We supply therapy equipment to clinics and private homes. Many of our users sit in a wheelchair and cannot pedal unaided, so we need a motorised leg rehabilitation trainer that they can use from their own chair.

1. Volume is 2,000 a year. Works cost is to be at most EUR 1,300 each, without tooling.
2. The pedals turn both ways at 60 rpm, with 12 N m continuously and 30 N m briefly to start a stiff leg. The trainer must move the legs, help them or resist them.
3. The pedal circle must suit stiff joints (160 mm across or less) and freer ones (220 mm or more).
4. Each leg weighs up to 15 kg. Foot and lower leg must be held for users who cannot control them. Shoes are up to 115 mm wide. Feet may be at most 330 mm apart, centre to centre.
5. The pedal centre must come down to 350 mm above the floor or lower, and adjust through at least 110 mm. One carer does this without tools.
6. Users steady themselves on two grips. Each must bear a level pull of 100 N toward the user.
7. The trainer must pass a 700 mm doorway and take at most 920 mm of length at any setting. The chair's front wheels leave 430 mm between them.
8. Mass is at most 38 kg. One carer moves it over door sills, yet it must not creep in use.
9. Supply is 230 V, at most 120 W, often from sockets without earth. IEC 60601-1 applies.
10. It needs a 7-inch touchscreen and a stop button that cuts motor power whatever the software does.
11. Use is indoors at 15 to 30 °C, with daily disinfectant wiping.
12. We are a sheet, tube and assembly shop. There is no money for press tools for sheet parts.

The designer's answer:

**What the legs do to the machine**

The worst working load comes from the smallest pedal circle. I choose crank radii of 70 and 125 mm, so 30 N m at 70 mm is 430 N on one sole. A foot presses under its instep pad, 151 mm from the machine's middle plane, which makes every bearing near the crank a lever problem.

The grips give the other large load: 2 × 100 N, up to 1,174 mm above the floor at the top setting. People will also step on a foot shell while changing seats, though they shouldn't. I check the bearings for that at 1,000 N.

**Keeping the feet close together**

| Choice | Alternative | Why it loses |
|---|---|---|
| Motor in the head, two belts down to the crank | Motor and gearhead on the crank axis | The motor is 105 mm long and a gearhead adds about 50. Only 78 mm lies between the cranks, so the soles would be about 389 mm apart, over the 330 allowed |
| Two belt stages | One belt | With the same 24 mm motor pulley, the wheel would be about 576 mm across, between the user's shins |
| Mast leaning 30° toward the user | Upright post | The grips stand 336 mm nearer the user than the crank, so a post at the crank would need an arm that long |
| Gas spring and hand locks | Electric lift | It adds a motor, spindle and controls for an occasional setting |

The column is 72 mm thick and the soles are 312 mm apart, middle to middle.

**Turning 0.6 N m into 12**

The belts run from 24 to 96 mm, then from 44 to 270 mm. At their cords this gives 21.9 : 1. With 92 % efficiency, 0.6 × 21.9 × 0.92 = 12.1 N m continuously, and the motor's 1.5 N m peak gives 30.2 N m. The crank's 60 rpm need 1,310 rpm of a motor rated at 2,000. The peak is for low speed only, because the controller limits the motor's draw to 100 W.

Belts let the user drive the motor backwards. Braking energy goes into two resistors on finned sinks, about 30 W each at rated torque. A fan draws air up the column while the motor brakes.

**Crank bearings in a thin column**

The bearings' middles are only 25 mm apart. A load on the left sole puts (151 + 20.5) / 25 = 6.86 times itself on the nearer bearing: 2.9 kN at 430 N and 6.9 kN at 1,000 N. A 6204, with a static rating of 6.55 kN, falls short. I use 6304 bearings, rated at 7.8 kN. The belt pulls upward there, against a step.

The crankshaft is weakest at its drilled square. There 430 N × 112.5 mm / 224 mm³ gives 216 MPa of bending, and a step of 1,000 N gives 502 MPa. Heat treatment, torsion and fatigue at the square's notched root have to be worked out before release.

**A slide that one carer can move**

The whole drive unit slides on the mast. It weighs an estimated 24 kg, or 24 × 9.81 × cos 30° = 204 N along the mast. A 200 N gas spring inside the mast balances it. A clamp knob removes play, and an 8 mm index pin gives a positive lock every 25 mm.

The guides are two acetal liners at the sleeve's mouth and an acetal plug on the mast's end. They are about 417 mm apart at the bottom and 244 mm at the top. A rib and a flanged gusset keep the mouth square as left and right pushes alternate.

**Base**

Mast and floor rail are one flat oval tube, so no joint parts them at the bend. At the saddle's nut holes the grips give 216 N m / 3.8 cm³ = 57 MPa. The rollers hang 2 mm clear of the floor. The trainer therefore stands on rubber pads, and rolls only when tipped.

**Holding a leg that cannot hold itself**

A steel shell carries the foot, a ratcheted pad comes down on the instep, and a strapped cuff guides the calf. The cuff has 70 mm of length setting. Each hollow pedal axle is keyed into either crank pocket and held by one M8 screw, so neither direction of pedalling can unscrew it.

The pedal bearings' middles are 21 mm apart, and the sole's load acts 85.5 mm from the inner one. The outer one takes 85.5 / 21 = 4.1 times that load, so a step of 1,000 N puts 4.1 kN on a static rating of 4.5 kN. Beyond 160 mm from the middle plane, just 4 mm outside the sole's middle, the same step exceeds it, so the bearing must grow or a guard must prevent stepping. With the middles 13 mm apart the soles could be 16 mm closer together, but the outer bearing would take 6 times the load and reach its rating at about 755 N. The shells are no step all the same.

**Pieces and how they are made**

At 2,000 a year, moulds pay for visible and complex plastic pieces. Sheet parts stay laser cut and folded, as there are no press tools.

| Pieces | Material | Process and what it asks |
|---|---|---|
| Rail with mast, rear foot | S355 | Bent or sawn tube, chromed after welding |
| Cross tube | S235 | Sawn, drilled, powder coated |
| Saddle | A356 | Gravity die cast, with drafted flanks |
| Chassis plate, sleeve, gusset | S355 | Laser cut, folded; tabs locate the sleeve for welding |
| Bearing housings | S235 | Turned, then bored after welding |
| Crankshaft, countershaft | 42CrMo4 | Turned, seats ground |
| Cranks | 6061-T6 | Drop forged with 5° draft, square broached |
| Large pulley | PA6-GF30 | Moulded, then rim turned and grooved |
| Covers, display housing | PC-ABS V0 | Moulded, 2.5 mm walls |
| Foot shells' side plates, rims and soles | S355 | Laser cut, rolled, welded, powder coated |
| Calf stems and slides; cuffs | 6061-T6; 5052-H32 | Laser cut; cuffs rolled |
| Instep holders' arms and toothed plates | Stainless 304 | Laser cut, folded |
| Rollers; tube plugs | PA6; PA6-GF30 | Moulded, ribbed |
| Heat sinks | 6063-T6 | Extruded, sawn, drilled |

Motor, belts, bearings, gas spring, screen and potted medical supply are bought.

**Wiring that rides along**

All electrics sit on the sliding unit. Only the mains cord crosses to the base, with slack for the full travel. The display lead passes through its hollow pivot. The supply is doubly insulated, so no earth is needed. A relay feeds the motor bridges and holds itself through the stop button. Once dropped, it stays out until the power button is pressed.

**Assembly and service**

1. Weld and fit out the base, then press the plug and pin the gas spring into the mast.
2. Weld the chassis, bore its seats, and fit shafts, electrics and belts.
3. Lower the chassis over the mast, then add liners and locks.
4. Connect the display, run a powered test and close the covers.
5. Fit grips, handle, cranks and shells.

Taking off the left foot shell and crank, the left grip, the transport handle and then the left covers exposes both belts. The motor and the idler move in slots to set them; the idler's screw is under the right column cover.

**Check against the brief**

| Need | Verdict |
|---|---|
| 1 Cost | Not costed: parts and labour must be priced against EUR 1,300. Hand height setting, belts and laser-cut sheet serve it |
| 2 Speed and torque | To be tested: the sums give 60 rpm, 12.1 N m, and 30.2 N m at low speed, but the torques have under 1 % to spare and rest on the belts' 92 %. Both directions, helping and resisting are to be tested too |
| 3 Pedal circle | Met: 140 mm (160 at most) and 250 mm (220 at least) |
| 4 Legs | Met for shoe width (134 mm inside, for 115) and spacing (312 mm, of 330). The hold on a 15 kg leg and the shell rim at 430 N are to be tested |
| 5 Height | Met for range: 313 to 443 mm with both locks, against 350 and 110 of travel. Down to 300 and up to 450 only the clamp acts, and its grip has to be worked out. No tools are needed; one carer's effort is to be tested |
| 6 Grips | Missed for standing firm: an estimated 80 N in all tips the empty trainer at the top setting. Strength to be tested |
| 7 Space | Met without the brace to the wheelchair: 600 mm wide (doorway 700), 700 mm on the floor, rear foot 385 mm (gap 430). The neck overhangs the rear foot toward the user, which makes 830 mm overall at the top setting, or about 900 mm with a calf guide leaning back, of 920 allowed |
| 8 Mass | I aimed at 31 kg. The pieces add up to an estimated 34.4 kg, within 38 if the brace weighs less than 3.6. Creep, and crossing sills with one carer, to be tested |
| 9 Supply | 120 W and IEC 60601-1 to be tested |
| 10 Screen and stop | Screen met at 7 inches, stop circuit to be tested |
| 11 Environment | Coats, plastics, foam and strap to be tested with the disinfectant, and heating at 30 °C |
| 12 Tooling | Met: no press tools |

The model still lacks the brace to the wheelchair. Besides the pedal bearings' limit under a step, two faults stay open:

- **Tipping.** A total grip pull of about 110 N, or 80 N at the top setting, is estimated to lift the front when no legs are in the shells. The grips steady a user. They are not for pulling oneself up, and the instructions must say so. At the top setting 2 × 100 N pull with 235 N m and the weight holds 94, so before release a rigid brace to the wheelchair must take the pull, without which the grips can't be used. Its fit, strength and mass have to be worked out.
- **Turning an empty shell over.** It has room for a whole turn about its pedal only with the column raised. A stop on the pedal would block pedalling, so the buyer must be asked whether this will do.

design.py (build123d, millimetres) builds the pieces and their assembly, and ends with product, the parts list, where each made piece names the folder of its shop programs. Its other words: bodies: what moves as one, the first standing still; joins: how the copies of a body hold; joints: a tree, each at 0 in the pose drawn; after: joints that move first; holds_by: the pair that keeps a setting, or hand, or load; stops: copies that meet at the end of a range; couples: gears, screws, belts and cables; springs: their two ends; cables: drawn only; order: each copy with the way it comes from, and how far; show: about six seconds of the product at work; comes_out: pulls right out; along: threaded on before the wire is fixed; in_place: wound, tied or threaded where it sits; carries: the load of its use; yearly: how many are made in a year; spec: the ratings, loads, sizes and flows of such a product; drives: what moves each axis; tools: tool points with their payload. Part 1 of 5:

FILE: design.py
"""Motor-driven leg trainer for use from a wheelchair: base, sliding column with belt drive, head, display, foot shells."""

import functools
import math

from build123d import *


# Side-view pieces are drawn in X, Y with Z (called w) toward the user's right. The column's frame has its origin on
# the crank axis, Y along the mast and X toward the front edge. Outlines are circles (x, y, r), joined by tangents.

# ---- Rail, rear foot and cross tube
RAIL_DEEP, RAIL_WIDE, RAIL_WALL, RAIL_CORNER = 60, 30, 3, 14.9  # flat oval tube
RAIL_HEIGHT, RAIL_RUN, BEND_X, BEND_R, LEAN = 44, 444, -188, 120, 30
REAR_FOOT, REAR_FOOT_LONG, REAR_FOOT_CAP, REAR_FOOT_Z = (60, 20, 3, 5), 345, 20, 20  # wide, high, wall, corner
REAR_NOTCH_R, REAR_PAD_W = RAIL_WIDE / 2 + 0.2, 155
TUBE_D, TUBE_WALL, TUBE_HALF, ROLLER_Z = 100, 3, 258, 67
TUBE_PADS_W, PAD_STUD = (193, 243), 5
SADDLE_SPAN = math.hypot(BEND_X, RAIL_HEIGHT + BEND_R - ROLLER_Z)  # from the cross tube's axis to the bend's centre
SADDLE_ANGLE = math.degrees(math.atan2(RAIL_HEIGHT + BEND_R - ROLLER_Z, BEND_X))
SADDLE_BOLTS_X, SADDLE_KEY_HOLE = (-18, 18), 17.5
SADDLE_FLARE = [(46, 34), (52, 33.5), (56, 24), (65, 18.5), (100, 15.5)]  # radius from the tube's axis, half width
SADDLE_CONE, SADDLE_LIP_R = (30, 37, 82, 55), 141  # height and radius, twice
SADDLE_NUT, SADDLE_NUT_SEAT = (13, 16), 62  # welded into the rail
BLOCK_FLAT, BLOCK_HALF, BLOCK_LONG, BLOCK_PIN = 34, 30, 40, (5, 12)
ROLLER_D, ROLLER_WIDE, ROLLER_CROWN, JOURNAL_D = 130, 39, 1.2, 66
PLUG_FLANGE, PLUG_SKIRT, HUB_CAP_D, HUB_CAP_T, HUB_CAP_PCD = 2.5, 24, 74, 3, 48
JOURNAL_END = PLUG_FLANGE + 0.5 + ROLLER_WIDE - HUB_CAP_T
GATE_POCKET, ROLLER_LEAD_IN = (12, 0.8), 1  # the pocket clears the hub cap's gate, the lead-in the journal's root
CORD_D, RAIL_CLIP, TUBE_CLIPS = 6, (157, 30), (-65, (-80, -150))  # the mains cord's clips: along the rail, and the cord's slope; round the cross tube, and w
CORD_SAG = [(-280, 45), (-380, 30)]  # its slack hangs beside the rail, through these x and z

# ---- Height slide
MAST_V, CRANK_ALONG = 123, 174  # the crank axis lies so far behind the mast, and so far up its straight
SLIDE_DOWN, SLIDE_UP = 15, 158  # crank axis 300 to 450 above the floor
SLEEVE_T, SLEEVE_HALF_V, SLEEVE_HALF_W, SLEEVE_FROM, SLEEVE_TO = 2, 33, 16, -10, 440
# The tabs hold both legs to size in the chassis plate, and only they are welded. The first runs from the mouth past both locks, and is dressed flush under the rib and the liner's nut
SLEEVE_TABS = [(SLEEVE_FROM, 165), (260, 280), (375, 395)]
SLEEVE_CAP_T, BUFFER_T, SLIDE_PLAY, SEAT_PLAY = 5, 6, 1, 0.2  # the slide's play either way, of which a sleeve may lose 0.6; that of the mast in a liner
MAST_PLUG_T, MAST_PLUG_WEBS, MAST_PLUG_RIM, MAST_PLUG_SPIGOT, MAST_PLUG_WALL = 4, 14, 4, 24, 2.4
MAST_PLUG_ROOT, MAST_PLUG_RELIEF = 1, (1.6, 0.8, 0.7)  # the radius at its floor; width, depth and radius of the groove round its spigot
GLIDE, GLIDE_BALL, GLIDES_X = (10, 13), 8, (-21, 21)  # spring plungers, which take up the plug's side play
PLUG_PIN, PLUG_PIN_AT = (4, RAIL_WIDE), (13, -12)  # beside the gas spring, from the middle of the mast's end
MAST_TOP = SLEEVE_TO - SLIDE_DOWN - BUFFER_T - MAST_PLUG_WEBS - MAST_PLUG_T
LINER_U, LINER_LONG, LINER_RIB_PITCH, LINER_SCREW_V, LINER_LAND = 10, 40, 8.5, 29, 13  # a set screw bears on the land, at that w
CLAMP_U, DETENT_U, DETENT_PITCH, DETENT_HOLES, DETENT_PIN, DETENT_HOLE, DETENT_LIFT = 104, 154, 25, 7, 8, 9.5, 6
BOSS_D, BOSS_SPIGOT, CLAMP_BOSS_HIGH, DETENT_BOSS_HIGH = 22, 18, 11, 7
CLAMP_BUSH, CLAMP_COLLAR, CLAMP_STUD = (16, 8), 2, 25
CLAMP_PAD_D, CLAMP_PAD_T, CLAMP_PAD_HOLLOW, CLAMP_PAD_R = 14, 6, 1, 16
GAS_BODY, GAS_ROD, EYE_PIN, EYE_U = (18, 240), (8, 257), (6, RAIL_WIDE), 145  # gas spring 8/18, stroke 200: 265 to 465 from its shoulder to its eye
STOP_SCREW_U, STOP_HEAD, STOP_SLOT = 170, 10, 11

# ---- Covers
WALL, DRAFT, LIP_HIGH, GAP = 2.5, 1.5, 3, 0.3
SHUT_OFF, ROOT_R = 3, 1.2  # the lean of edges at which a mould shuts steel on steel; the radius in a moulding's inside corners
COLUMN_HALF, COLUMN_EDGE, COLUMN_R, SEAM_U = 36, 24, 165, 451.3
COLUMN = [(0, 0, COLUMN_R), (COLUMN_R - 30, 530, 30), (86, 530, 30), (-127, 233, -100)]
NECK = [(-5, 714, 47), (85, 397, 30), (207, 408, 30)]
NOSE_V, NOSE_U = 237, 494
HEAD = [(NOSE_V, NOSE_U, 48), (79, 531, 53), (92, 490, 44)]
HEAD_RIGHT, HEAD_LEFT, HEAD_EDGE = 75, 85, 10
BARREL_R, BARREL_END, BARREL_EDGE, BARREL_BLEND = 45, 143, 9, 8
RECESS, RECESS_DEEP = [(-12, -2, 12.5), (16, -11.5, 3), (16, 7.5, 3)], 4
MAST_WINDOW = (-37, -55, 51, 16.5)  # direction, from, to, half width
COLUMN_SCREWS = [(-128, 74), (-104, -104), (50, -139), (-36, 153), (0, 240), (79, 150), (79, 424)]
COVER_RIB, COVER_SPOKES, COVER_RINGS, COVER_COLLAR = (1.5, 4), 24, (55, 90, 125), 37  # ribs over the pulley: root and height, number, radii
COVER_STAY, COVER_STAY_AT = 10, (100, 300)  # it stands on the sleeve, between the belt's runs
SIDE_SCREW_AT, SIDE_SCREW_SEAT = (110, 434), 3.5  # the one screw in the right side, under the head
NECK_SEAM, NECK_SEAM_FROM = (0.4, 0.5), 14  # between the neck and the wedge under it: set-back and depth, and how far from the parting it starts
NECK_SCREWS = [(-14, 726), (6, 600), (84, 612)]
HEAD_POSTS, POST_RIGHT, POST_LEFT = [(85, 463), (165, 548), (150, 460)], 59, -74
INLET_ANGLE, INLET_R, INLET_BODY, INLET_SCREWS = -88, 154, (27, 20), 40  # IEC 60320 C18 under the column, between the shells
INLET_BRACKET, INLET_WINDOW = 56, (37, 25)
VENT_WIDE, VENT_DEEP, COLUMN_VENTS, NECK_VENTS = 4, 17, range(-126, -101, 3), range(42, 122, 8)  # angles, and places down the neck's underside
FAN_VENTS, FAN_VENT_W = range(168, 204, 7), (22, 58)  # places along the head's underside

# ---- Chassis
PLATE_T, CHASSIS_W, NECK_PLATE_W, GUSSET_W = 3, SLEEVE_HALF_W, -13, -8
GUSSET_R, GUSSET_TOP, GUSSET_SLOPE, GUSSET_BEND, GUSSET_FLANGE_FROM = 40, 90, 30, 2.5 * PLATE_T, 10  # its lower edge rises at that slope, and is folded to a flange
GUSSET_HOLLOW = 40  # its upper edge keeps so far from the middle of the column's resistor, which goes in past it
CHASSIS_RIB_T, CHASSIS_RIB_HIGH, CHASSIS_RIB_U = 5, 12, -3  # across the sleeve's mouth, below the stop screw's slot
CHASSIS_RIB_ENDS, CHASSIS_RIB_TAPER = (6, 3), 20  # its heights at the crank housing and under the cover's edge; the length of each slope
COUNTER_AT, IDLER_AT, GRIP_AT, SENSOR_R, SENSOR_ANGLE = (92, 520), (18, 170), (9, 688), 60, 15
CRANK_HOUSING_D, CRANK_HOUSING_W = 62, (-14, COLUMN_HALF - WALL - 1)  # it reaches from the pulley's hub to the right cover
COUNTER_HOUSING_D, COUNTER_HOUSING_W = 38, (-18, 24)
HOUSING_LIP, HOUSING_STEP, WELD_PLAY = 2, 2, 0.3
BRACKET_T, BRACKET_WIDE, BRACKET_X, BRACKET_FROM, BRACKET_TO, BRACKET_EAR = 5, 22, 34, 113, -76, -22
MOTOR_BOARD, MOTOR_BOARD_AT, MOTOR_BOARD_HOLES, BOARD_T, BOARD_STANDOFF = (64, 160), (54, 290), (54, 124), 1.6, 10
MOTOR_PLUGS = {"head resistor": -23.5, "motor": -7, "Hall": 9, "display": 23, "supply": -20, "column resistor": -6, "sensor": 6, "fan": 40}  # along its upper, lower and rear edge
SUPPLY, SUPPLY_AT, SUPPLY_TURN, SUPPLY_HOLES = (110, 56, 32), (-62, -54), -35, (90, 36)
RESISTOR, RESISTOR_BODY, RESISTOR_FOOT, RESISTOR_HOLES, RESISTORS_AT = (65.5, 47.5, 24), 27, 3.5, (35, 37), [(12, 90), (140, 501)]
FAN, FAN_HOLES, FAN_AHEAD, FAN_TAP = (40, 15), 32, 45, (3, 2.5, 6.5, 9)  # it stands so far ahead of the head's resistor
SINK_FIN, SINK_LONG, SINK_BASE, SINK_HIGH = 2.2, (100, 66), (4, 8), (12, FAN[0])  # of the sinks in the column and in the head
SINK_FINS, SINK_PITCH = (12, 7), (RESISTOR_HOLES[0] / 4, 6.3)
GROMMET_AT, GROMMET_HOLE, LEAD_NOTCH = (102, 471), 12, (16, 42)  # the notch: width, and reach from the motor's axis
CLIP_T, CLIPS = 1.25, {"Bundle clip": (16, 54, 440), "Lane clip": (10, 66, 128), "Lead clip": (5, -118, 20)}  # inside diameter, and place

# ---- Drive
B6304, B6001, B6201, B6905 = (20, 52, 15), (12, 28, 8), (12, 32, 10), (25, 42, 9)  # bore, outside, width
RIB_PITCH, RIBS, RIB_FLANK, GROOVE_DEEP, GROOVE_ROOT = 2.34, 4, 20, 2, 0.4  # ISO 9982 section PJ
BELT_RIB, BELT_BACK = 1.7, 1.8
MOTOR_PULLEY_D, STEP_LARGE_D, STEP_SMALL_D, CRANK_PULLEY_D = 24, 96, 44, 270
MOTOR_BELT_W, CRANK_BELT_W, CRANK_PULLEY_WIDE, PULLEY_WEB = -39, -25, 10, 3
MOTOR_D, MOTOR_LONG, MOTOR_PCD, MOTOR_PILOT, MOTOR_SHAFT, MOTOR_SHAFT_LONG, MOTOR_SLOT = 57, 105, 44, 25, 10, 35, 3
CRANK_W, CRANK_T, CRANK_SQUARE, CRANK_SEAT, CRANK_RADII = 39, 17, 12.7, 6.5, (70, 125)  # a straight square with a pinch bolt
SQUARE_PLAY = 0.1  # it comes off the shaft, and the pinch bolt takes it up
CRANK_OUTLINE = [(-17, -10, 7), (0, 0, 19), (CRANK_RADII[1], 0, 16.5), (0, 0, 19), (-17, 10, 7)]
PINCH_X, PINCH_HALF, PINCH_SLIT, PINCH_SEAT, CRANK_RECESS = -15, 14.5, 1.5, 13, 23
CRANK_BEARINGS_W = (CRANK_HOUSING_W[0] + HOUSING_LIP, 13)
SHAFT_D, SHAFT_CONE, ABUTMENT = 17, 2, 7  # the crankshaft beyond its seats; the cones that lead up to them; what a shoulder covers of a 6304's ring, on the diameter
COUNTER_BEARINGS_W = (COUNTER_HOUSING_W[0] + HOUSING_LIP, 13)
SHAFT_END = CRANK_W + CRANK_T - CRANK_SEAT - 0.5
HUB_D, HUB_FLANGE_D, HUB_FLANGE_T, HUB_PCD, HUB_SCREWS = 30, 68, 4, 52, 6
PULLEY_RIM, PULLEY_COLLAR, IDLER_SLOT = 4.5, (76, 4), (-18, 28)  # the collar is held in the lathe; the slot gives the belt 1619 to 1661
PULLEY_COLLAR_ROOT = 0.8
PULLEY_RIB, PULLEY_BOSS, COVER_WASHER = 3, 4, (30.3, 38, 2)  # heights over the web; the left cover lands on the washer, which lies on the boss
CRANK_KEY, COUNTER_KEY = (5, 18, -24, 3), (4, 16, -28, 2.5)  # DIN 6885: size, length, middle, depth in the shaft
STEP_PULLEY_END, IDLER_W, IDLER_D, IDLER_LIP, IDLER_FOOT = -39, -28, 45, 2.5, (30, 6)

# ---- Grips and transport handle
GRIP_TUBE, GRIP_FOAM, GRIP_SPAN, GRIP_RISE, GRIP_BEND, GRIP_LEAN = (25, 2), 34, 185, 124, 50, 3
GRIP_SLEEVE, GRIP_SLEEVE_HALF, GRIP_SCREW_W, GRIP_SCREW_ANGLE, GRIP_START = (32, 3.5), 70, 45, -32, 5
GRIP_SEAT, GRIP_CORE, HANDLE_CORE = 25.5, (20.7, 50), (17.7, 15)  # the screws clamp on solid cores in the tubes
HANDLE_TUBE, HANDLE_FOAM, HANDLE_BEND = (22, 2), 34, 33
HANDLE_X, HANDLE_RIGHT, HANDLE_LEG_W, HANDLE_LEG_END = 92, 141, -129, -28
STUB_D, STUB_W, STUB_X, STUB_NECK = 20, 100, -10, (17, 14, 17)  # the neck: diameter, from, to
STUB_REACH = HANDLE_X - BRACKET_X - BRACKET_T

# ---- Display
PIVOT_AT, PIVOT_HALF, PIVOT_R, TILT, FOLD, TILT_BACK = (5, 71), 27, 24, 24.5, 105, 10
PIVOT_FRONT, PIVOT_REAR, PIVOT_STEP_Y = 25, -27, 39.5
PIVOT_BLOCK = [(-10, 32, -4), (PIVOT_FRONT - 1, 37, 1), (PIVOT_FRONT + 30, 48, -30), (*PIVOT_AT, PIVOT_R), (-52, 62, -30), (PIVOT_REAR + 3, 44, 3),
               (PIVOT_REAR - 1, 39.5, -1), (-70, 23.5, 3), (-68, 15, 3), (-46, 15, -3), (-35.5, 13, 1.5)]  # level, from the motor's axis
PIVOT_SCREWS, CABLE_WAY = [(-47, 24.5), (-63, 20)], (230, 11, 72, 8)  # direction, diameter, length, w: the display's plug passes it
PIVOT_GRIP_R, PIVOT_D, PIVOT_BORE, PIVOT_END_W = 28, 20, 10, -66
PIVOT_PIN_W, PIVOT_POCKET_R, PIVOT_POCKET_DEEP, PIVOT_WINDOW = -24, 17, 6, (1, 14)
PIVOT_WINDOW_TURN, PIVOT_PIN_ANGLE, PIVOT_SCREWS_W, PIVOT_SEAT = 28, 10, (-43, -58), 13
FRICTION_D, KEYED_WASHER_T, WASHER_PIN, WASHER_PIN_R, WASHER_PIN_DEEP = 36, 2, (3, 8), 7.3, 5.8
PANEL_LEFT, PANEL_RIGHT, PANEL_BOTTOM, PANEL_TOP, PANEL_HALF, PANEL_CORNER, LUG_EDGE = -85, 115, 31, 168, 20, 15, -30.5
PANEL_FRONT_EDGE, PANEL_BACK_EDGE, FACE_SEAM, FACE_SEAM_END = 3, 10, (3.8, 0.6, 0.4), 10  # the seam round its face: inset, width, depth
SCREEN_AT, SCREEN, SCREEN_MODULE = (16, 99), (154, 86), (165, 100, 6)  # 7 inch
STOP_AT, POWER_AT, LAMP_AT = (-48, 32.5), (85, 157), (73, 159)
PANEL_SCREWS = [(-74, 157), (105, 155), (105, 43), (-20, 41)]
PANEL_BOARD, PANEL_BOARD_AT, PANEL_BOARD_HOLES, PANEL_BOARD_Z = (100, 70), (-31, 99), (76, 60), -10
PANEL_PLUGS = {"drive": -23, "stop": -7, "lamp": 12, "power": 24}  # along its lower and upper edge
PORTS_Y, PORTS_WIDE = (110, 88), (16, 8)  # USB type A, and a 3.5 mm jack for the serial port

# ---- Foot shells, calf guides and foot holders; their frame has its origin on the pedal axis, X toward the toe
CRANK_ANGLE, SHELL_ANGLE, GUIDE_ANGLE, CUFF_ANGLE = -64, {1: 28, -1: 33}, {1: 103, -1: 86}, {1: -12, -1: 0}
SHELL_W, SHELL_WIDE, SHELL_LONG, SHELL_T, SIDE_T, HEEL_X, SOLE_Y = 81, 140, 260, 3, 5, -132, -90
RIM_HEEL, RIM_TOE, RIM_TAPER_END, TOE_WEIGHT = 62, 30, 236, (130, 5)  # the weight lies under the sole: length, thickness
SIDE_PLATE = [(-72, SOLE_Y + 5, 5), (121, SOLE_Y + 5, 5), (118, -66, 6), (-4, -72, 118), (-98, -16, 16)]
PEDAL_HUB_D, PEDAL_HUB_W, PEDAL_BEARINGS_W = 52, (57.5, 93), (61, 82)
PEDAL_KEY, AXLE_FLANGE, AXLE_SEAT_W, AXLE_END_W = (20, 14, 3), 30, 69.5, 94  # the key: length, width, depth
AXLE_CAP_W, AXLE_CAP_T, AXLE_CAP_SEAT, AXLE_CAP_GROOVE, AXLE_CAP_BARB, AXLE_CAP_KEY_HOLE = (87.5, 97), 1.8, 47, (45.6, 88, 90), 0.6, 7.2
GUIDE_AT, GUIDE_RANGE, GUIDE_WIDE, STEM_T, SLIDE_T = (-60, -5), (65, 120), 25, 8, 6
GUIDE_BUSH, GUIDE_WASHER, GUIDE_SPIGOT, GUIDE_HEAD, GUIDE_THREAD = (20, 22), (36, 1), 18, 3, (10, 12)
GUIDE_SPRING, STEM_PLATE = (20.4, 35, 0.9), 10  # inside, outside and fitted height, 0.4 from solid; the plate that the stem is faced from
GUIDE_STOP_R, GUIDE_STOP, STEM_ROOT = 26, (8, 12), (-9, 0, 28)
STEM_SCREWS, STEM_END, SLIDE_SLOT, T_NUT = (150, 180), 187, 6.2, (10, 5.7, 4)  # the nut: head, neck, height of each
CUFF_ALONG, CUFF_AHEAD, CUFF_TRAVEL = 242, 20, 35  # 70 of length setting
DISC_R, DISC_T, DISC_HOLES, SLEEVE_NUT_D = 22, 6, [(-12, CUFF_AHEAD + 3), (12, CUFF_AHEAD + 3)], 7
CUFF_R, CUFF_T, CUFF_HIGH, CUFF_TAB, CUFF_CORNER, CUFF_SCREW_AHEAD = 65, 2, 72, 36, 8, 5
CUFF_PAD_T, CUFF_PAD_HIGH, CUFF_PAD_HOLE, STRAP_WIDE, STRAP_T, HOOK_T = 6, 76, 16, 50, 2, 1.5
STRAP_START, STRAP_RIVETS, RIVET_HOLE = 18, (28, (-14, 14)), 4.1
HOLDER_AT, HOLDER_ANGLE, HOLDER_RANGE, HOLDER_SCREWS = (-18, 40), -28, (-30, 60), [(-34, 12), (-1, 36), (-36, 30)]
HOLDER_T, HOLDER_REACH, HOLDER_TOP, HOLDER_WIDE, HOLDER_CORNER = 6, 64, 48, 26, 8
HOLDER_STOP_R, HOLDER_PIN_ANGLE, HOLDER_PIN = 14, 150, (5, 12)
HOLDER_SPOT, PAWL_T = (20.6, 5.3), 5  # the arm's spot face, and the thickness under it
RATCHET_TIP, RATCHET_ROOT, RATCHET_PITCH = 24, 22.2, 7.5
PAWL_AT, PAWL_TAIL, PAWL_HANDLE, PAWL_LIFT, SPRING_EAR = (28, 24), (41, 27), (-30, 34), 8, (41, 52)  # on the holder's arm
ANCHOR, PAWL_SPRING = (3, 16), (5, 0.7)  # the spring's pins; its outside and wire
FOOT_PAD = (88, 76, 36)
RUN = 0.1  # end play, on each side, of what is faced and swings on a shoulder
TRAY_W = SHELL_W + SIDE_T
FOOT_PAD_W = TRAY_W + 65
STEM_W = SHELL_W - GUIDE_WASHER[1] - STEM_T
SLIDE_W = STEM_W + STEM_T
DISC_W = SLIDE_W + SLIDE_T
CUFF_W = DISC_W + DISC_T
RATCHET_W = TRAY_W + HOLDER_T
HOLDER_W = RATCHET_W + HOLDER_T + RUN
SPRING_W = RATCHET_W - PAWL_SPRING[0] / 2 - RUN

SLIP, PRESS, H7 = 0.04, 0.02, 0.01  # a sliding fit comes off the shaft; a dowel's seat is so much under size, an outer ring's so much over
CLEAR = {3: 3.4, 4: 4.5, 5: 5.5, 6: 6.6, 8: 9}
SUNK_HEAD = 11.2  # ISO 10642 M5
SHOULDER = {5: (6, 11, 2.7, 7), 6: (8, 13, 3.1, 6), 8: (10, 20, 4.6, 8)}  # flat shoulder screws: shoulder, head, its height, length of thread
SHOULDER_LONG = {5: SLIDE_T + 1, 6: PAWL_T + 1, 8: HOLDER_SPOT[1] + 2 * RUN}  # raw plate with its coat may be 0.7 over size
UP = (Align.CENTER, Align.CENTER, Align.MIN)


# ================================================================ Drawing aids

def polar(r, angle, centre=(0, 0)):
    return centre[0] + r * math.cos(math.radians(angle)), centre[1] + r * math.sin(math.radians(angle))


def turn(point, angle, centre=(0, 0)):
    """A point turned about the origin, then shifted to centre."""
    return polar(math.hypot(*point), math.degrees(math.atan2(point[1], point[0])) + angle, centre)


def circle_of(d, count, start=0, centre=(0, 0)):
    return [polar(d / 2, start + 360 * k / count, centre) for k in range(count)]


def corners_of(size, centre=(0, 0), angle=0):
    return [turn((i * size[0] / 2, j * size[1] / 2), angle, centre) for i, j in ((-1, -1), (1, -1), (1, 1), (-1, 1))]


def at_nose(x, y, *r):
    """A level point measured from the motor's axis, in the column's frame."""
    return *turn((x, y), -LEAN, (NOSE_V, NOSE_U)), *r


def wrap(circles, inset=0):
    """A closed run of tangents and arcs, anticlockwise round circles (x, y, r); r < 0 is a hollow, r = 0 a corner."""
    circles = [(x, y, r - inset) for x, y, r in circles]
    pairs = list(zip(circles, circles[1:] + circles[:1]))
    normals = [math.degrees(math.atan2(b[1] - a[1], b[0] - a[0]) - math.acos((a[2] - b[2]) / math.dist(a[:2], b[:2]))) for a, b in pairs]
    edges = []
    for k, (a, b) in enumerate(pairs):
        before, after = normals[k - 1], normals[k]
        swing = (after - before) % 360 if a[2] > 0 else -((before - after) % 360)
        if a[2]:
            edges.append(Edge.make_three_point_arc(*(polar(a[2], before + swing * f, a) for f in (0, 0.5, 1))))
        edges.append(Edge.make_line(polar(a[2], after, a), polar(b[2], after, b)))
    return Wire(edges)


def outline(circles, inset=0):
    return Face(wrap(circles, inset))


def filleted(corners):
    """The circles of an anticlockwise polygon whose corners are (x, y) or (x, y, radius)."""
    circles = []
    for k, corner in enumerate(corners):
        here, r = Vector(*corner[:2]), corner[2] if len(corner) > 2 else 0
        back, on = ((Vector(*corners[(k + i) % len(corners)][:2]) - here).normalized() for i in (-1, 1))
        centre = here + (back + on) * (r / abs(on.cross(back).Z) if r else 0)
        circles.append((centre.X, centre.Y, math.copysign(r, on.cross(back).Z)))
    return circles


def polygon(corners):
    return outline(filleted(corners))


def walk(steps, left=0):
    """Edges from the origin along +X. A step is a length, or (angle, radius), positive to the left."""
    at, heading, edges = (0, 0), 0, []
    for step in steps:
        if isinstance(step, tuple):
            angle, r = step[0], math.copysign(step[1], step[0])
            centre = polar(r, heading + 90, at)
            edges.append(Edge.make_three_point_arc(*(polar(r - left, heading - 90 + angle * f, centre) for f in (0, 0.5, 1))))
            heading += angle
            at = polar(r, heading - 90, centre)
        else:
            start, at = at, polar(step, heading, at)
            edges.append(Edge.make_line(polar(left, heading + 90, start), polar(left, heading + 90, at)))
    return edges


def band(steps, thickness):
    """The section of a bent strip, whose middle line follows the steps."""
    right, left = walk(steps, -thickness / 2), walk(steps, thickness / 2)
    return Face(Wire([*right, Edge.make_line(right[-1] @ 1, left[-1] @ 1), *left[::-1], Edge.make_line(left[0] @ 0, right[0] @ 0)]))


def section(outside, inside=()):
    """The half section of a round piece, from its outer and inner (diameter, z), both with z rising."""
    inside = inside or [(0, outside[0][1]), (0, outside[-1][1])]
    return Face(Wire.make_polygon([(d / 2, 0, z) for d, z in [*outside, *inside[::-1]]]))


def stepped(start, *steps, edge=0.5):
    """(diameter, z) along a row of (diameter, end), with each standing edge chamfered; edge < 0 for a bore."""
    points, z = [], start
    for k, (d, end) in enumerate(steps):
        before, after = (0 <= i < len(steps) and (steps[i][0] - d) * edge > -2 * edge * edge for i in (k - 1, k + 1))
        points += [(d, z)] if before else [(d - 2 * edge, z), (d, z + abs(edge))]
        points += [(d, end)] if after else [(d, end - abs(edge)), (d - 2 * edge, end)]
        z = end
    return points


def rod(d, start, end, at=(0, 0), draft=0):
    """A cylinder along Z, d across at its start; with draft it widens toward its end."""
    plane, long = Plane((*at, start), z_dir=(0, 0, math.copysign(1, end - start))), abs(end - start)
    if draft:
        return Solid.make_cone(d / 2, d / 2 + long * math.tan(math.radians(draft)), long, plane)
    return Solid.make_cylinder(d / 2, long, plane)


def bore(d, start, way, long):
    return Solid.make_cylinder(d / 2, long, Plane(tuple(start), z_dir=tuple(way)))


def blind(d, tap, start, way, thread, deep):
    """A tapped blind hole: the thread at its major diameter, then the drilled hole and its point."""
    point = tap / 2 / math.tan(math.radians(59))
    shape = Solid.revolve(section([(d, 0), (d, thread), (tap, thread), (tap, deep)], [(0, 0), (0, deep + point)]), 360, Axis.Z)
    return shape.moved(Plane(tuple(start), z_dir=tuple(way)).location)


def box(x, y, z):
    return Solid.make_box(x[1] - x[0], y[1] - y[0], z[1] - z[0], Plane((x[0], y[0], z[0])))


def prism(face, start, end):
    return Solid.extrude(face.moved(Pos(0, 0, start)), (0, 0, end - start))


def hexagon(flats, start, end):
    return prism(polygon(circle_of(flats / math.cos(math.radians(30)), 6)), start, end)


def arc_slot(r, start, end, wide, pin):
    """A curved slot in which a pin just reaches the angles start and end."""
    short = math.degrees((wide - pin) / 2 / r)
    start, end = start + short, end - short
    arcs = [[polar(r + k * wide / 2, a) for a in (start, (start + end) / 2, end)[::k]] for k in (1, -1)]
    tips = [polar(wide / 2, a + k * 90, polar(r, a)) for a, k in ((end, 1), (start, -1))]
    runs = [arcs[0], [arcs[0][2], tips[0], arcs[1][0]], arcs[1], [arcs[1][2], tips[1], arcs[0][0]]]
    return Face(Wire([Edge.make_three_point_arc(*run) for run in runs]))


def grooves(d, middle):
    """(diameter, z) across the PJ grooves of a pulley."""
    mouth = GROOVE_ROOT / 2 + GROOVE_DEEP * math.tan(math.radians(RIB_FLANK))
    flank = [(d, -mouth), (d - 2 * GROOVE_DEEP, -GROOVE_ROOT / 2), (d - 2 * GROOVE_DEEP, GROOVE_ROOT / 2), (d, mouth)]
    return [(size, z + off) for z in rib_places(middle) for size, off in flank]


def level_circles(builder, z):
    """The round edges at that height, from the smallest to the largest."""
    return builder.edges().filter_by(GeomType.CIRCLE).filter_by(Plane.XY).filter_by_position(Axis.Z, z - 0.01, z + 0.01).sort_by(SortBy.RADIUS)


def rib_places(middle):
    return [middle + (k - (RIBS - 1) / 2) * RIB_PITCH for k in range(RIBS)]


# ================================================================ Covers: side 1 is the user's right, -1 the left

def skin(circles, high, edge, inset=0, draft=DRAFT):
    """A drafted body on an outline, with its upper edge rounded."""
    with BuildPart() as body:
        extrude(outline(circles, inset), high - inset, taper=draft)
        fillet(body.edges().group_by(Axis.Z)[-1], edge - inset)
    return body.solid()


def sided(shape, side):
    return shape if side > 0 else shape.mirror(Plane.XY)


@functools.cache
def column_skin(side, inset=0):
    return sided(skin(COLUMN, COLUMN_HALF, COLUMN_EDGE, inset), side)


@functools.cache
def neck_skin(side, inset=0):
    return sided(skin(NECK, COLUMN_HALF, COLUMN_EDGE, inset), side)


@functools.cache
def head_skin(side, inset=0):
    if side < 0:
        return sided(skin(HEAD, HEAD_LEFT, HEAD_EDGE, inset), side)
    root = HEAD_RIGHT - 2 * HEAD_EDGE
    with BuildPart() as body:
        add(skin(HEAD, HEAD_RIGHT, HEAD_EDGE, inset))
        add(rod(2 * (BARREL_R - inset), root, BARREL_END - inset, (NOSE_V, NOSE_U), -1))
        fillet(body.edges().group_by(Axis.Z)[-1], BARREL_EDGE - inset)
        barrel = max(body.faces().filter_by(GeomType.CONE), key=lambda face: face.bounding_box().max.Z)
        fillet([edge for edge in barrel.edges() if edge.bounding_box().max.Z < HEAD_RIGHT + 1], BARREL_BLEND + inset)
    return body.solid()


def lip(circles):
    """The right cover's locating lip."""
    return prism(Face(wrap(circles, WALL / 2 + 0.1), [wrap(circles, WALL)]), 0, -LIP_HIGH)


def rebate(circles):
    return prism(outline(circles, WALL / 2 - 0.1), 1, -LIP_HIGH - GAP)


def cover_bosses(places, side):
    """The bosses of both covers meet on the chassis plate."""
    if side > 0:
        return [rod(8.5, CHASSIS_W + PLATE_T, COLUMN_HALF, at, 1) for at in places]
    return [rod(12.4, CHASSIS_W, -COLUMN_HALF, at, 0.75) for at in places]


def cover_wells(places):
    """Screw wells in a left cover."""
    with BuildPart() as well:
        add(rod(8.5, CHASSIS_W - 2, -COLUMN_HALF - 1, draft=0.7))
        fillet(well.edges().sort_by(Axis.Z)[-1], 0.5)
        add(rod(4.4, CHASSIS_W, CHASSIS_W - 2))
    return [well.solid().moved(Pos(*at)) for at in places]


def spine_shell(circles, form, places, side):
    """A half shell of the column or the neck, with its lip or rebate and its bosses."""
    bosses = cover_bosses(places, side)
    with BuildPart() as room:
        add(form(side, WALL))
        add(bosses, mode=Mode.SUBTRACT)
        if side < 0:  # the roots of the hollow bosses
            fillet([edge for edge in room.edges(Select.NEW) if edge.bounding_box().max.Z < -WALL], ROOT_R)
    with BuildPart() as shell:
        add(form(side))
        add(room.part, mode=Mode.SUBTRACT)
        if side > 0:
            add(lip(circles))
            add([rod(3.1, CHASSIS_W + PLATE_T, COLUMN_HALF - 4, at, -0.5) for at in places], mode=Mode.SUBTRACT)
        else:
            add(rebate(circles).cut(*bosses), mode=Mode.SUBTRACT)
            add([boss.split(Plane.XY, Keep.TOP) for boss in bosses])
            add(cover_wells(places), mode=Mode.SUBTRACT)
    return shell.part


def beyond_seam(way, side):
    """All that lies past the seam between column and neck, upward (1) or downward (-1). The neck's edge overhangs the column's."""
    edge, lean = SEAM_U - way * GAP / 2, 40 * math.tan(math.radians(SHUT_OFF))
    corners = [(edge - lean, 40), (edge + way * 200, 40), (edge + way * 200, -40), (edge - way * lean, -40), *[(edge, 0)] * (way > 0)]
    return sided(Solid.extrude(Face(Wire.make_polygon([(-100, u, w) for u, w in corners])), (400, 0, 0)), side)


def opening(start, end, half, r):
    """The outline of an opening across the parting, drafted toward both covers."""
    draft = half * math.tan(math.radians(SHUT_OFF))
    return polygon([(start, 0), (start + draft, -half, r), (end - draft, -half, r), (end, 0), (end - draft, half, r), (start + draft, half, r)])


def through_rim(way, *size):
    """Such an opening in the column's round end."""
    plane = Plane((*polar(COLUMN_R - 20, way), 0), (*polar(1, way + 90), 0), (*polar(1, way), 0))
    return Solid.extrude(plane * opening(*size), plane.z_dir * 30)


def side_screw_well():
    seat = CHASSIS_W + PLATE_T + SIDE_SCREW_SEAT
    return rod(6, seat, COLUMN_HALF + 1, SIDE_SCREW_AT, 0.75).fuse(rod(CLEAR[3], seat - SIDE_SCREW_SEAT, seat, SIDE_SCREW_AT))


def cover_ribs():
    """Spokes, rings and a collar inside the left cover, where the pulley leaves no room for a boss, and a stay higher up."""
    thick, high = COVER_RIB
    with BuildPart() as ribs:
        with BuildSketch(Plane.XY.offset(WALL - COLUMN_HALF)):
            for r in COVER_RINGS[::-1]:
                Circle(r + thick / 2)
                Circle(r - thick / 2, mode=Mode.SUBTRACT)
            with PolarLocations(0, COVER_SPOKES):
                Rectangle(COVER_RINGS[-1], thick, align=(Align.MIN, Align.CENTER))
            Circle(COVER_COLLAR / 2)
        extrude(amount=high, taper=1)
        add(rod(COVER_STAY, -SLEEVE_HALF_W - SLEEVE_T - GAP, WALL - COLUMN_HALF, COVER_STAY_AT, 0.5))
        add(rod(COVER_STAY - 2.4, -SLEEVE_HALF_W - SLEEVE_T - GAP, WALL - COLUMN_HALF, COVER_STAY_AT, -0.5), mode=Mode.SUBTRACT)
    return ribs.part


def column_windows(side):
    """The notches in a column cover's rim: for the mast, the mains inlet and the two height locks."""
    wide, high = INLET_WINDOW
    windows = [through_rim(*MAST_WINDOW, 11), through_rim(INLET_ANGLE, -wide / 2, wide / 2, high / 2, 3)]
    windows += [bore(BOSS_D + 1, (COLUMN_R - 10, u, 0), (1, 0, 0), 20) for u in (CLAMP_U, DETENT_U)]
    if side < 0:  # cool air comes in by these slots and round the mast
        windows += [through_rim(way, -VENT_WIDE / 2, VENT_WIDE / 2, VENT_DEEP, 0.8) for way in COLUMN_VENTS]
    return windows


def make_column_cover(side):
    with BuildPart() as cover:
        add(spine_shell(COLUMN, column_skin, COLUMN_SCREWS, side))
        if side > 0:
            add(rod(9.6, CHASSIS_W + PLATE_T, COLUMN_HALF - 1, SIDE_SCREW_AT, 0.75))
            add(side_screw_well(), mode=Mode.SUBTRACT)
        add([beyond_seam(1, side), *column_windows(side)], mode=Mode.SUBTRACT)
        if side < 0:
            add(cover_ribs())
        add(rod(HUB_D + 1.5, side * (COLUMN_HALF + 1), 0, draft=1), mode=Mode.SUBTRACT)
    return cover.part


def neck_seam(side):
    """A fine groove on the tangent from the neck's round end to the head: an upright back over a level ledge, which leaves no feather edge on the steep flank."""
    (back, deep), tangent = NECK_SEAM, wrap([NECK[0], HEAD[1]]).edges().filter_by(GeomType.LINE).sort_by(Axis.X)[0]
    plane = Plane(tangent @ 0, tangent % 0, (tangent % 0).cross(Vector(0, 0, 1))).offset(-back)
    upright = plane * polygon([(4, NECK_SEAM_FROM), (tangent.length, NECK_SEAM_FROM), (tangent.length, COLUMN_HALF), (4, COLUMN_HALF)])
    return sided(Solid.extrude(upright.cut(neck_skin(1, deep)).face(), plane.z_dir * WALL), side)


def neck_vents():
    """Slots high in the neck's underside, by which warm air leaves while the fan stands."""
    edge, slot = wrap(NECK).edges().filter_by(GeomType.LINE).sort_by(Axis.X)[0], opening(-VENT_WIDE / 2, VENT_WIDE / 2, VENT_DEEP, 0.8)
    inward = Vector(0, 0, 1).cross(edge % 0)
    return [Solid.extrude(Plane(edge @ 0 + (edge % 0) * along - 5 * inward, edge % 0, inward) * slot, inward * 12) for along in NECK_VENTS]


def under_head(side):
    """What the head hides of a neck cover is left out."""
    tip = polygon([(74, SEAM_U - 5), (230, SEAM_U - 5), (230, SEAM_U + 12), (74, SEAM_U + 12)])
    return [sided(Solid.extrude_taper(face.moved(Pos(0, 0, -5)), (0, 0, 44), SHUT_OFF), side) for face in (outline(HEAD, 3), tip)]


def make_neck_cover(side):
    with BuildPart() as cover:
        add(spine_shell(NECK, neck_skin, NECK_SCREWS, side))
        if side < 0:
            add(neck_vents(), mode=Mode.SUBTRACT)
        add([beyond_seam(-1, side), neck_seam(side)], mode=Mode.SUBTRACT)
        add(under_head(side), mode=Mode.SUBTRACT)
        add(rod(GRIP_SLEEVE[0] + 1, -COLUMN_HALF - 1, COLUMN_HALF + 1, GRIP_AT), mode=Mode.SUBTRACT)
    return cover.part


def barrel_recess(inset=0):
    sunk = Solid.extrude_taper(outline([at_nose(*circle) for circle in RECESS], -inset), (0, 0, RECESS_DEEP + 1 + inset), 8)
    return sunk.mirror(Plane.XY).moved(Pos(0, 0, BARREL_END + 1))


def head_wells():
    """Screw wells and the hole for the handle's stub in the left head cover."""
    wells = [rod(9, POST_LEFT - WALL, -HEAD_LEFT - 1, at, 1).fuse(rod(CLEAR[4], POST_LEFT, POST_LEFT - WALL, at)) for at in HEAD_POSTS]
    return [*wells, rod(STUB_D + 1, -HEAD_LEFT - 1, WALL - HEAD_LEFT, at_nose(STUB_X, 0))]


def fan_vents():
    """The fan's outlet in the underside of the right head cover."""
    low, high = FAN_VENT_W
    with BuildPart() as vents:
        with BuildSketch(Plane.XZ.offset(-SEAM_U - 1)):
            with Locations(*[(v, (low + high) / 2) for v in FAN_VENTS]):
                SlotOverall(high - low, VENT_WIDE - 0.2, rotation=90)
        extrude(amount=8, taper=-1)
    return vents.solids()


def pivot_notch():
    left, right, half = PIVOT_REAR - GAP, PIVOT_FRONT + GAP, PIVOT_HALF + GAP
    lean = half * math.tan(math.radians(SHUT_OFF))
    corners = [(left - lean, 0), (left, -half), (right, -half), (right + lean, 0), (right, half), (left, half)]
    notch = Solid.extrude(Face(Wire.make_polygon([(x, 30, w) for x, w in corners])), (0, 30, 0))
    return notch.moved(Pos(NOSE_V, NOSE_U) * Rot(0, 0, -LEAN))


@functools.cache
def spine_notches(side):
    """The room that column and neck take in a head cover; below their rounds its edges lean more than their walls."""
    wider = (COLUMN_HALF - COLUMN_EDGE) * math.tan(math.radians(SHUT_OFF - DRAFT))
    column, neck = (sided(skin([(x, y, r + wider) for x, y, r in circles], COLUMN_HALF, COLUMN_EDGE, -GAP, SHUT_OFF), side) for circles in (COLUMN, NECK))
    return column.split(Plane.XZ.offset(-SEAM_U - 8), Keep.TOP), neck.split(Plane.XZ.offset(-SEAM_U - 2), Keep.BOTTOM)


def make_head_cover(side, drilled=True):
    if side > 0:
        bosses = [rod(10, POST_RIGHT, HEAD_RIGHT, at, 1) for at in HEAD_POSTS] + [barrel_recess(WALL)]
    else:
        bosses = [rod(13, POST_LEFT, -HEAD_LEFT, at, 1) for at in HEAD_POSTS]
    with BuildPart() as cover:
        add(head_skin(side))
        add(head_skin(side, WALL).cut(*bosses), mode=Mode.SUBTRACT)
        if side > 0:
            add(lip(HEAD))
            add([barrel_recess(), *fan_vents(), *(rod(5, POST_RIGHT, POST_RIGHT + 10, at) for at in HEAD_POSTS)], mode=Mode.SUBTRACT)
            if drilled:
                add(bore(STUB_D + 1, (*at_nose(30, 0), STUB_W), (*polar(1, -LEAN), 0), 20), mode=Mode.SUBTRACT)
        else:
            add([rebate(HEAD), *head_wells()], mode=Mode.SUBTRACT)
        for half in (1, -1) if side > 0 else (-1,):
            for notch in spine_notches(half):
                add(notch, mode=Mode.SUBTRACT)
        add(pivot_notch(), mode=Mode.SUBTRACT)
    return cover.part


# ================================================================ Display: X to the user's right, Y up, Z toward the user

PANEL_CORNERS = [(PANEL_LEFT, -60, PANEL_CORNER), (LUG_EDGE, -60, PANEL_CORNER), (LUG_EDGE, PANEL_BOTTOM, 1.5), (PANEL_RIGHT, PANEL_BOTTOM, PANEL_CORNER),
                 (PANEL_RIGHT, PANEL_TOP, PANEL_CORNER), (PANEL_LEFT, PANEL_TOP, PANEL_CORNER)]
PANEL = filleted(PANEL_CORNERS)
LUG_STRIP = filleted([*PANEL_CORNERS[:2], (LUG_EDGE, PANEL_TOP, PANEL_CORNER), PANEL_CORNERS[-1]])  # the lug and the housing above it


@functools.cache
def panel_skin(side, inset=0):
    """The front (1) or back (-1) half; its lug ends in a round about the pivot."""
    r = PANEL_HALF - inset
    with BuildPart() as body:
        add(skin(PANEL, PANEL_HALF, PANEL_FRONT_EDGE if side > 0 else PANEL_BACK_EDGE, inset))
        past = Wire([Edge.make_three_point_arc((0, 0, r), (0, *polar(r, 135)), (0, -r, 0)), *Wire.make_polygon([(0, -r, 0), (0, -r, -1), (0, -70, -1), (0, -70, 25), (0, 0, 25), (0, 0, r)], False).edges()])
        extrude(Face(past), 100, both=True, mode=Mode.SUBTRACT)
    return sided(body.solid(), side)


def panel_lip_line():
    """The lip runs round the screen's part of the housing only."""
    return box((-100, 130), (PORTS_Y[0] + PORTS_WIDE[0], 180), (-5, 5)).fuse(box((-20, 130), (0, 180), (-5, 5)))


def panel_front_holes():
    through = (PANEL_HALF - WALL, PANEL_HALF + 1)
    window = prism(polygon([(*p, 1) for p in corners_of((SCREEN[0] + 1, SCREEN[1] + 1), SCREEN_AT)]), *through)
    return [window, rod(16.2, *through, STOP_AT), rod(8.2, *through, POWER_AT), rod(3.1, *through, LAMP_AT)]


def face_seam():
    inset, wide, deep = FACE_SEAM
    face = filleted([(PANEL_LEFT, FACE_SEAM_END - inset, inset + 2), (LUG_EDGE, FACE_SEAM_END - inset, inset + 2), *PANEL_CORNERS[2:]])
    return prism(Face(wrap(face, inset), [wrap(face, inset + wide)]), PANEL_HALF - deep, PANEL_HALF + 1)

def panel_back_wells():
    """Screw wells in the back."""
    wells = [rod(6.4, -WALL, -PANEL_HALF - 1, at, 1).fuse(rod(3.3, 0, -WALL, at)) for at in PANEL_SCREWS]
    return wells + [rod(8.6, -PIVOT_SEAT, -PANEL_HALF - 1, (w, 0), 1).fuse(rod(CLEAR[4], 0, -PIVOT_SEAT, (w, 0))) for w in PIVOT_SCREWS_W]


def pivot_seat():
    return bore(PIVOT_D, (PIVOT_END_W - 1, 0, 0), (1, 0, 0), 45)


def panel_ports():
    """The notches for the USB and serial sockets in the back's left edge."""
    with BuildPart() as ports:
        with BuildSketch(Plane.YZ.offset(PANEL_LEFT + WALL + 1)):
            for y, wide in zip(PORTS_Y, PORTS_WIDE):
                with Locations((y, 0)):
                    Trapezoid(wide + 0.9, -PANEL_BOARD_Z - 0.5, 90 - SHUT_OFF, rotation=180, align=(Align.CENTER, Align.MIN))
        extrude(amount=-10)
    return ports.solids()


def make_display_front():
    inside = PANEL_HALF - WALL
    bosses = [rod(6, 0, PANEL_HALF, at, 0.75) for at in PANEL_SCREWS]
    with BuildPart() as front:
        add(panel_skin(1))
        add(panel_skin(1, WALL).cut(*bosses), mode=Mode.SUBTRACT)
        add(lip(PANEL) & panel_lip_line())
        with BuildSketch(Plane.XY.offset(inside)):  # ribs that locate the screen
            with Locations(SCREEN_AT):
                with GridLocations(SCREEN_MODULE[0] + 1.9, 0, 2, 1):
                    Rectangle(1.5, 60)
                with GridLocations(0, SCREEN_MODULE[1] + 1.9, 1, 2):
                    Rectangle(50, 1.5)
        extrude(amount=-3)
        add([*panel_front_holes(), face_seam(), pivot_seat(), *(rod(2.3, 0, 14, at, -0.5) for at in PANEL_SCREWS)], mode=Mode.SUBTRACT)
    return front.part


def make_display_back():
    posts = corners_of(PANEL_BOARD_HOLES, PANEL_BOARD_AT)
    bosses = [rod(10, 0, -PANEL_HALF, at, 1) for at in PANEL_SCREWS] + [rod(6, PANEL_BOARD_Z, -PANEL_HALF, at, 1) for at in posts]
    bosses += [rod(12.6, -5, -PANEL_HALF, (w, 0), 1) for w in PIVOT_SCREWS_W]
    with BuildPart() as back:
        add(panel_skin(-1))
        add(panel_skin(-1, WALL).cut(*bosses), mode=Mode.SUBTRACT)
        add((rebate(PANEL) & panel_lip_line().moved(Pos(-GAP, -GAP))).cut(*bosses), mode=Mode.SUBTRACT)
        add([*panel_back_wells(), pivot_seat(), *panel_ports(), *(rod(2.3, PANEL_BOARD_Z, 1.5 - PANEL_HALF, at, -0.5) for at in posts)], mode=Mode.SUBTRACT)
    return back.part


# ================================================================ Base

RAIL_PATH = [RAIL_RUN, (90 + LEAN, BEND_R), CRANK_ALONG + MAST_TOP]
RAIL_TO_COLUMN = Pos(RAIL_RUN, BEND_R) * Rot(0, 0, LEAN) * Pos(BEND_R - MAST_V, CRANK_ALONG)
RAIL_TO_SADDLE = Pos(RAIL_RUN - BEND_X, ROLLER_Z - RAIL_HEIGHT) * Plane((0, 0, 0), (*polar(1, SADDLE_ANGLE - 90), 0), (*polar(1, SADDLE_ANGLE), 0)).location


def ray(frame, start, way):
    """A point and a direction of that frame, seen from outside it."""
    point = (frame * Pos(*start)).position
    return point, (frame * Pos(*(Vector(start) + Vector(way)))).position - point


def rail_holes():
    """(diameter, start, way, depth) of the holes for the detent, the saddle's nuts, the pins of mast plug and gas spring and, last, the screws of stop and cord clip."""
    holes = [(DETENT_HOLE, *ray(RAIL_TO_COLUMN, (MAST_V + RAIL_DEEP / 2, DETENT_U + k * DETENT_PITCH, 0), (-1, 0, 0)), 8) for k in range(DETENT_HOLES)]
    holes += [(SADDLE_NUT[0] + 0.2, *ray(RAIL_TO_SADDLE, (x, 0, SADDLE_NUT_SEAT - 1), (0, 0, 1)), 12) for x in SADDLE_BOLTS_X]
    sideways = [(PLUG_PIN[0], PLUG_PIN_AT[0], MAST_TOP + PLUG_PIN_AT[1], RAIL_WIDE + 1), (EYE_PIN[0], 0, EYE_U, RAIL_WIDE + 1), (6, 0, STOP_SCREW_U, RAIL_WALL)]
    holes += [(d, *ray(RAIL_TO_COLUMN, (MAST_V + v, u, RAIL_WIDE / 2), (0, 0, -1)), deep) for d, v, u, deep in sideways]
    return holes + [(3, (RAIL_CLIP[0], 0, -RAIL_WIDE / 2), (0, 0, 1), RAIL_WALL)]


def make_rail():
    with BuildPart() as rail:
        with BuildSketch(Plane.YZ):
            RectangleRounded(RAIL_DEEP, RAIL_WIDE, RAIL_CORNER)
            offset(amount=-RAIL_WALL, mode=Mode.SUBTRACT)
        sweep(path=Wire(walk(RAIL_PATH)))
        add([bore(*hole) for hole in rail_holes()], mode=Mode.SUBTRACT)
    return rail.part


REAR_NOTCH_Y = RAIL_HEIGHT - (RAIL_DEEP - RAIL_WIDE) / 2 - REAR_FOOT_Z + 0.1


def make_rear_foot():
    wide, high, wall, corner = REAR_FOOT
    with BuildPart() as foot:
        with BuildSketch():
            RectangleRounded(wide, high, corner)
            offset(amount=-wall, mode=Mode.SUBTRACT)
        extrude(amount=REAR_FOOT_LONG / 2, both=True)
        with BuildSketch(Plane.YZ):  # the rail lies in this notch
            with Locations((REAR_NOTCH_Y + 5, 0)):
                SlotCenterToCenter(10, 2 * REAR_NOTCH_R)
        extrude(amount=wide, both=True, mode=Mode.SUBTRACT)
        add([bore(PAD_STUD, (0, -high, side * REAR_PAD_W), (0, 1, 0), high) for side in (1, -1)], mode=Mode.SUBTRACT)
    return foot.part


KEY_HOLE_ANGLES = [SADDLE_ANGLE + 180 - math.degrees(math.asin(2 * x / (TUBE_D - TUBE_WALL))) for x in SADDLE_BOLTS_X]


def cross_tube_holes():
    """(diameter, start, way, depth) for the floor pads and cord clips, and, in the middle, the saddle bolts, their key and the clamp block's pin."""
    holes = [(PAD_STUD, (0, -TUBE_D / 2, side * w), (0, 1, 0), 7) for side in (1, -1) for w in TUBE_PADS_W]
    holes += [(3, (*polar(TUBE_D / 2, TUBE_CLIPS[0]), w), (*polar(-1, TUBE_CLIPS[0]), 0), 7) for w in TUBE_CLIPS[1]]
    holes += [(CLEAR[8], (*turn((TUBE_D / 2, x), SADDLE_ANGLE), 0), (*polar(-1, SADDLE_ANGLE), 0), 18) for x in SADDLE_BOLTS_X]
    radial = [*((SADDLE_KEY_HOLE, angle) for angle in KEY_HOLE_ANGLES), (BLOCK_PIN[0], SADDLE_ANGLE)]
    return holes + [(d, (*polar(TUBE_D / 2, angle), 0), (*polar(-1, angle), 0), 8) for d, angle in radial]


def make_cross_tube():
    with BuildPart() as tube:
        with BuildSketch():
            Circle(TUBE_D / 2)
            Circle(TUBE_D / 2 - TUBE_WALL, mode=Mode.SUBTRACT)
        extrude(amount=TUBE_HALF, both=True)
        add([bore(*hole) for hole in cross_tube_holes()], mode=Mode.SUBTRACT)
    return tube.part


def round_rail(r):
    """The outer edge of the rail's bend, as the saddle sees it."""
    return Solid.make_torus(BEND_R + (RAIL_DEEP - RAIL_WIDE) / 2, r, Plane((0, 0, SADDLE_SPAN), (0, 0, 1), (0, 1, 0)))


@functools.cache
def saddle_collar():
    """The saddle's flanks and its groove for the rail. Z runs from the cross tube's axis to the centre of the bend."""
    inner, land, hollow, waist, outer = SADDLE_FLARE
    with BuildPart() as collar:
        with BuildSketch():
            with BuildLine():
                Polyline((inner[0], 0), inner, land)
                ThreePointArc(land, hollow, waist)
                Polyline(waist, outer, (outer[0], 0))
                mirror(about=Plane.XZ)
            make_face()
        revolve(axis=Axis.Y, revolution_arc=-180)
        add([round_rail(RAIL_WIDE / 2), bore(2 * SADDLE_LIP_R, (0, -50, SADDLE_SPAN), (0, 1, 0), 100)], mode=Mode.SUBTRACT)
        add([rod(SADDLE_NUT[0] + 6, SADDLE_NUT_SEAT - 1, SADDLE_NUT_SEAT + 20, (x, 0), 4) for x in SADDLE_BOLTS_X], mode=Mode.SUBTRACT)  # room for the nuts' welds
    return collar.part


def make_saddle(drilled=True):
    low, low_r, high, high_r = SADDLE_CONE
    with BuildPart() as saddle:
        add(saddle_collar())
        with Locations((0, 0, low)):
            Cone(low_r, high_r, high - low, align=UP, mode=Mode.INTERSECT)
        add(bore(TUBE_D, (0, -50, 0), (0, 1, 0), 100), mode=Mode.SUBTRACT)
        if drilled:
            add([rod(CLEAR[8], low, high, (x, 0)) for x in SADDLE_BOLTS_X], mode=Mode.SUBTRACT)
    return saddle.part


BLOCK_HOLES = [(BLOCK_PIN[0], 0), *((CLEAR[8], x) for x in SADDLE_BOLTS_X)]


def make_clamp_block():
    """Spreads the saddle bolts' load inside the cross tube, to which it is pinned beforehand."""
    with BuildPart() as block:
        with BuildSketch():
            Circle(TUBE_D / 2 - TUBE_WALL)
            with Locations((0, BLOCK_FLAT)):
                Rectangle(2 * BLOCK_HALF, TUBE_D, align=(Align.CENTER, Align.MIN), mode=Mode.INTERSECT)
        extrude(amount=BLOCK_LONG / 2, both=True)
        add([bore(d, (x, 0, 0), (0, 1, 0), TUBE_D) for d, x in BLOCK_HOLES], mode=Mode.SUBTRACT)
    return block.part


def tube_plug_form():
    """The plug's flange and journal, with the pilot holes of the hub cap's screws and the pocket for its gate."""
    with BuildPart() as form:
        revolve(section([(ROLLER_D - 12, 0), (ROLLER_D - 12, PLUG_FLANGE), (JOURNAL_D, PLUG_FLANGE), (JOURNAL_D - 0.7, JOURNAL_END - 0.6), (JOURNAL_D - 1.9, JOURNAL_END)]), Axis.Z)
        fillet(level_circles(form, PLUG_FLANGE)[0], ROOT_R)
        add([rod(3.3, JOURNAL_END, JOURNAL_END - 15, at, -0.5) for at in circle_of(HUB_CAP_PCD, 3, 60)], mode=Mode.SUBTRACT)
        add(rod(GATE_POCKET[0], JOURNAL_END, JOURNAL_END - GATE_POCKET[1], draft=-30), mode=Mode.SUBTRACT)
    return form.part


def make_tube_plug(drilled=True):
    """Carries the roller. Crush ribs centre it in the cross tube, and a floor pad's stud pins it."""
    seat, inside = TUBE_D - 2 * TUBE_WALL, JOURNAL_END - HUB_CAP_T
    skirt = seat - 2 * ROOT_R - 0.4  # its root's round ends within the tube's bore
    with BuildPart() as plug:
        add(tube_plug_form())
        add(rod(JOURNAL_D - 6, 0, inside, draft=-0.6), mode=Mode.SUBTRACT)
        revolve(section([(skirt - 0.5, -PLUG_SKIRT), (skirt, 0)], [(skirt - 5, -PLUG_SKIRT), (skirt - 5.6, 0)]), Axis.Z)
        fillet([*level_circles(plug, 0)[1:3], level_circles(plug, inside)[-1]], ROOT_R)
        fillet(level_circles(plug, 0)[0], ROOT_R + PLUG_FLANGE)
        add([rod(3, 0, 4 - PLUG_SKIRT, at, -0.55) for at in circle_of(seat + 0.05 - 3, 12, 15)])
        for k, at in enumerate(circle_of(HUB_CAP_PCD, 3, 60)):
            add(rod(8, inside - 14.5, inside, at, 1).cut(rod(3.3, JOURNAL_END, JOURNAL_END - 15, at, -0.5)))
            with BuildSketch(Plane.XY.offset(inside - 14)):
                with Locations(Rot(0, 0, 60 + 120 * k) * Pos(HUB_CAP_PCD / 2 + 4.7, 0)):
                    Rectangle(4.4, 3)
            extrude(amount=14, taper=-0.6)
        if drilled:
            add(bore(CLEAR[PAD_STUD], (0, -TUBE_D / 2, TUBE_PADS_W[1] - TUBE_HALF), (0, 1, 0), 10), mode=Mode.SUBTRACT)
    return plug.part


def roller_form():
    """The roller as a solid wheel, with its crowned tread and the seat of the hub cap."""
    r, half = ROLLER_D / 2, ROLLER_WIDE / 2
    with BuildPart() as form:
        with BuildSketch(Plane.XZ) as tread:
            with BuildLine():
                Polyline((0, -half), (r - ROLLER_CROWN, -half), (r, 0), (r - ROLLER_CROWN, half), (HUB_CAP_D / 2 + 0.5, half), (HUB_CAP_D / 2 + 0.3, half - HUB_CAP_T - GAP), (0, half - HUB_CAP_T - GAP), close=True)
            make_face()
            outer = tread.vertices().sort_by(Axis.X)[-3:].sort_by(Axis.Y)
            fillet(outer[2], 6)
            fillet(tread.vertices().sort_by(Axis.X)[-1], 150)
            fillet(outer[0], 1.5)
        revolve(axis=Axis.Z)
    return form.part


def make_roller():
    r, half, hub = ROLLER_D / 2, ROLLER_WIDE / 2, JOURNAL_D / 2 + 0.25
    with BuildPart() as room:  # hollow between hub and tread
        with BuildSketch(Plane.XZ) as hollow:
            step = half - HUB_CAP_T - GAP - 3
            Polygon((hub + 2.6, -half), (r - 3.7, -half), (r - 4.1, half - 3), (hub + 7.2, half - 3), (hub + 7, step), (hub + 3, step), align=None)
            fillet(hollow.vertices().group_by(Axis.Y)[-1].sort_by(Axis.X)[-1], 3)
        revolve(axis=Axis.Z)
        with BuildSketch(Plane.XY.offset(4 - half)) as ribs:
            with PolarLocations((hub + r) / 2, 8):
                Rectangle(r - hub, 1.4)
        extrude(ribs.faces(), ROLLER_WIDE, taper=-0.5, mode=Mode.SUBTRACT)
    with BuildPart() as roller:
        add(roller_form())
        add([room.part, rod(2 * hub, -half, half, draft=-0.55)], mode=Mode.SUBTRACT)
        chamfer(level_circles(roller, -half)[0], ROLLER_LEAD_IN)
    return roller.part


def make_hub_cap():
    with BuildPart() as cap:
        Cone(HUB_CAP_D / 2, HUB_CAP_D / 2 - 0.1, HUB_CAP_T, align=UP)
        with Locations(*[(*at, HUB_CAP_T) for at in circle_of(HUB_CAP_PCD, 3, 60)]):
            CounterSinkHole(2.15, 4, counter_sink_angle=90)
    return cap.part


# ================================================================ Chassis, in the column's frame

SLEEVE_FRONT = MAST_V + SLEEVE_HALF_V + SLEEVE_T
SLEEVE_REAR = MAST_V - SLEEVE_HALF_V - SLEEVE_T
CAP_TOP = SLEEVE_TO + SLEEVE_CAP_T
NOSE_CORNERS = [(SLEEVE_FRONT + 3, 449, -3), (244, 460, 8), at_nose(BRACKET_X - 3, -12, 3), at_nose(BRACKET_X - 3, 12, 3)]
INLET_CORNERS = [(*turn((INLET_R - 3, k * INLET_BRACKET / 2), INLET_ANGLE), 3) for k in (-1, 1)]
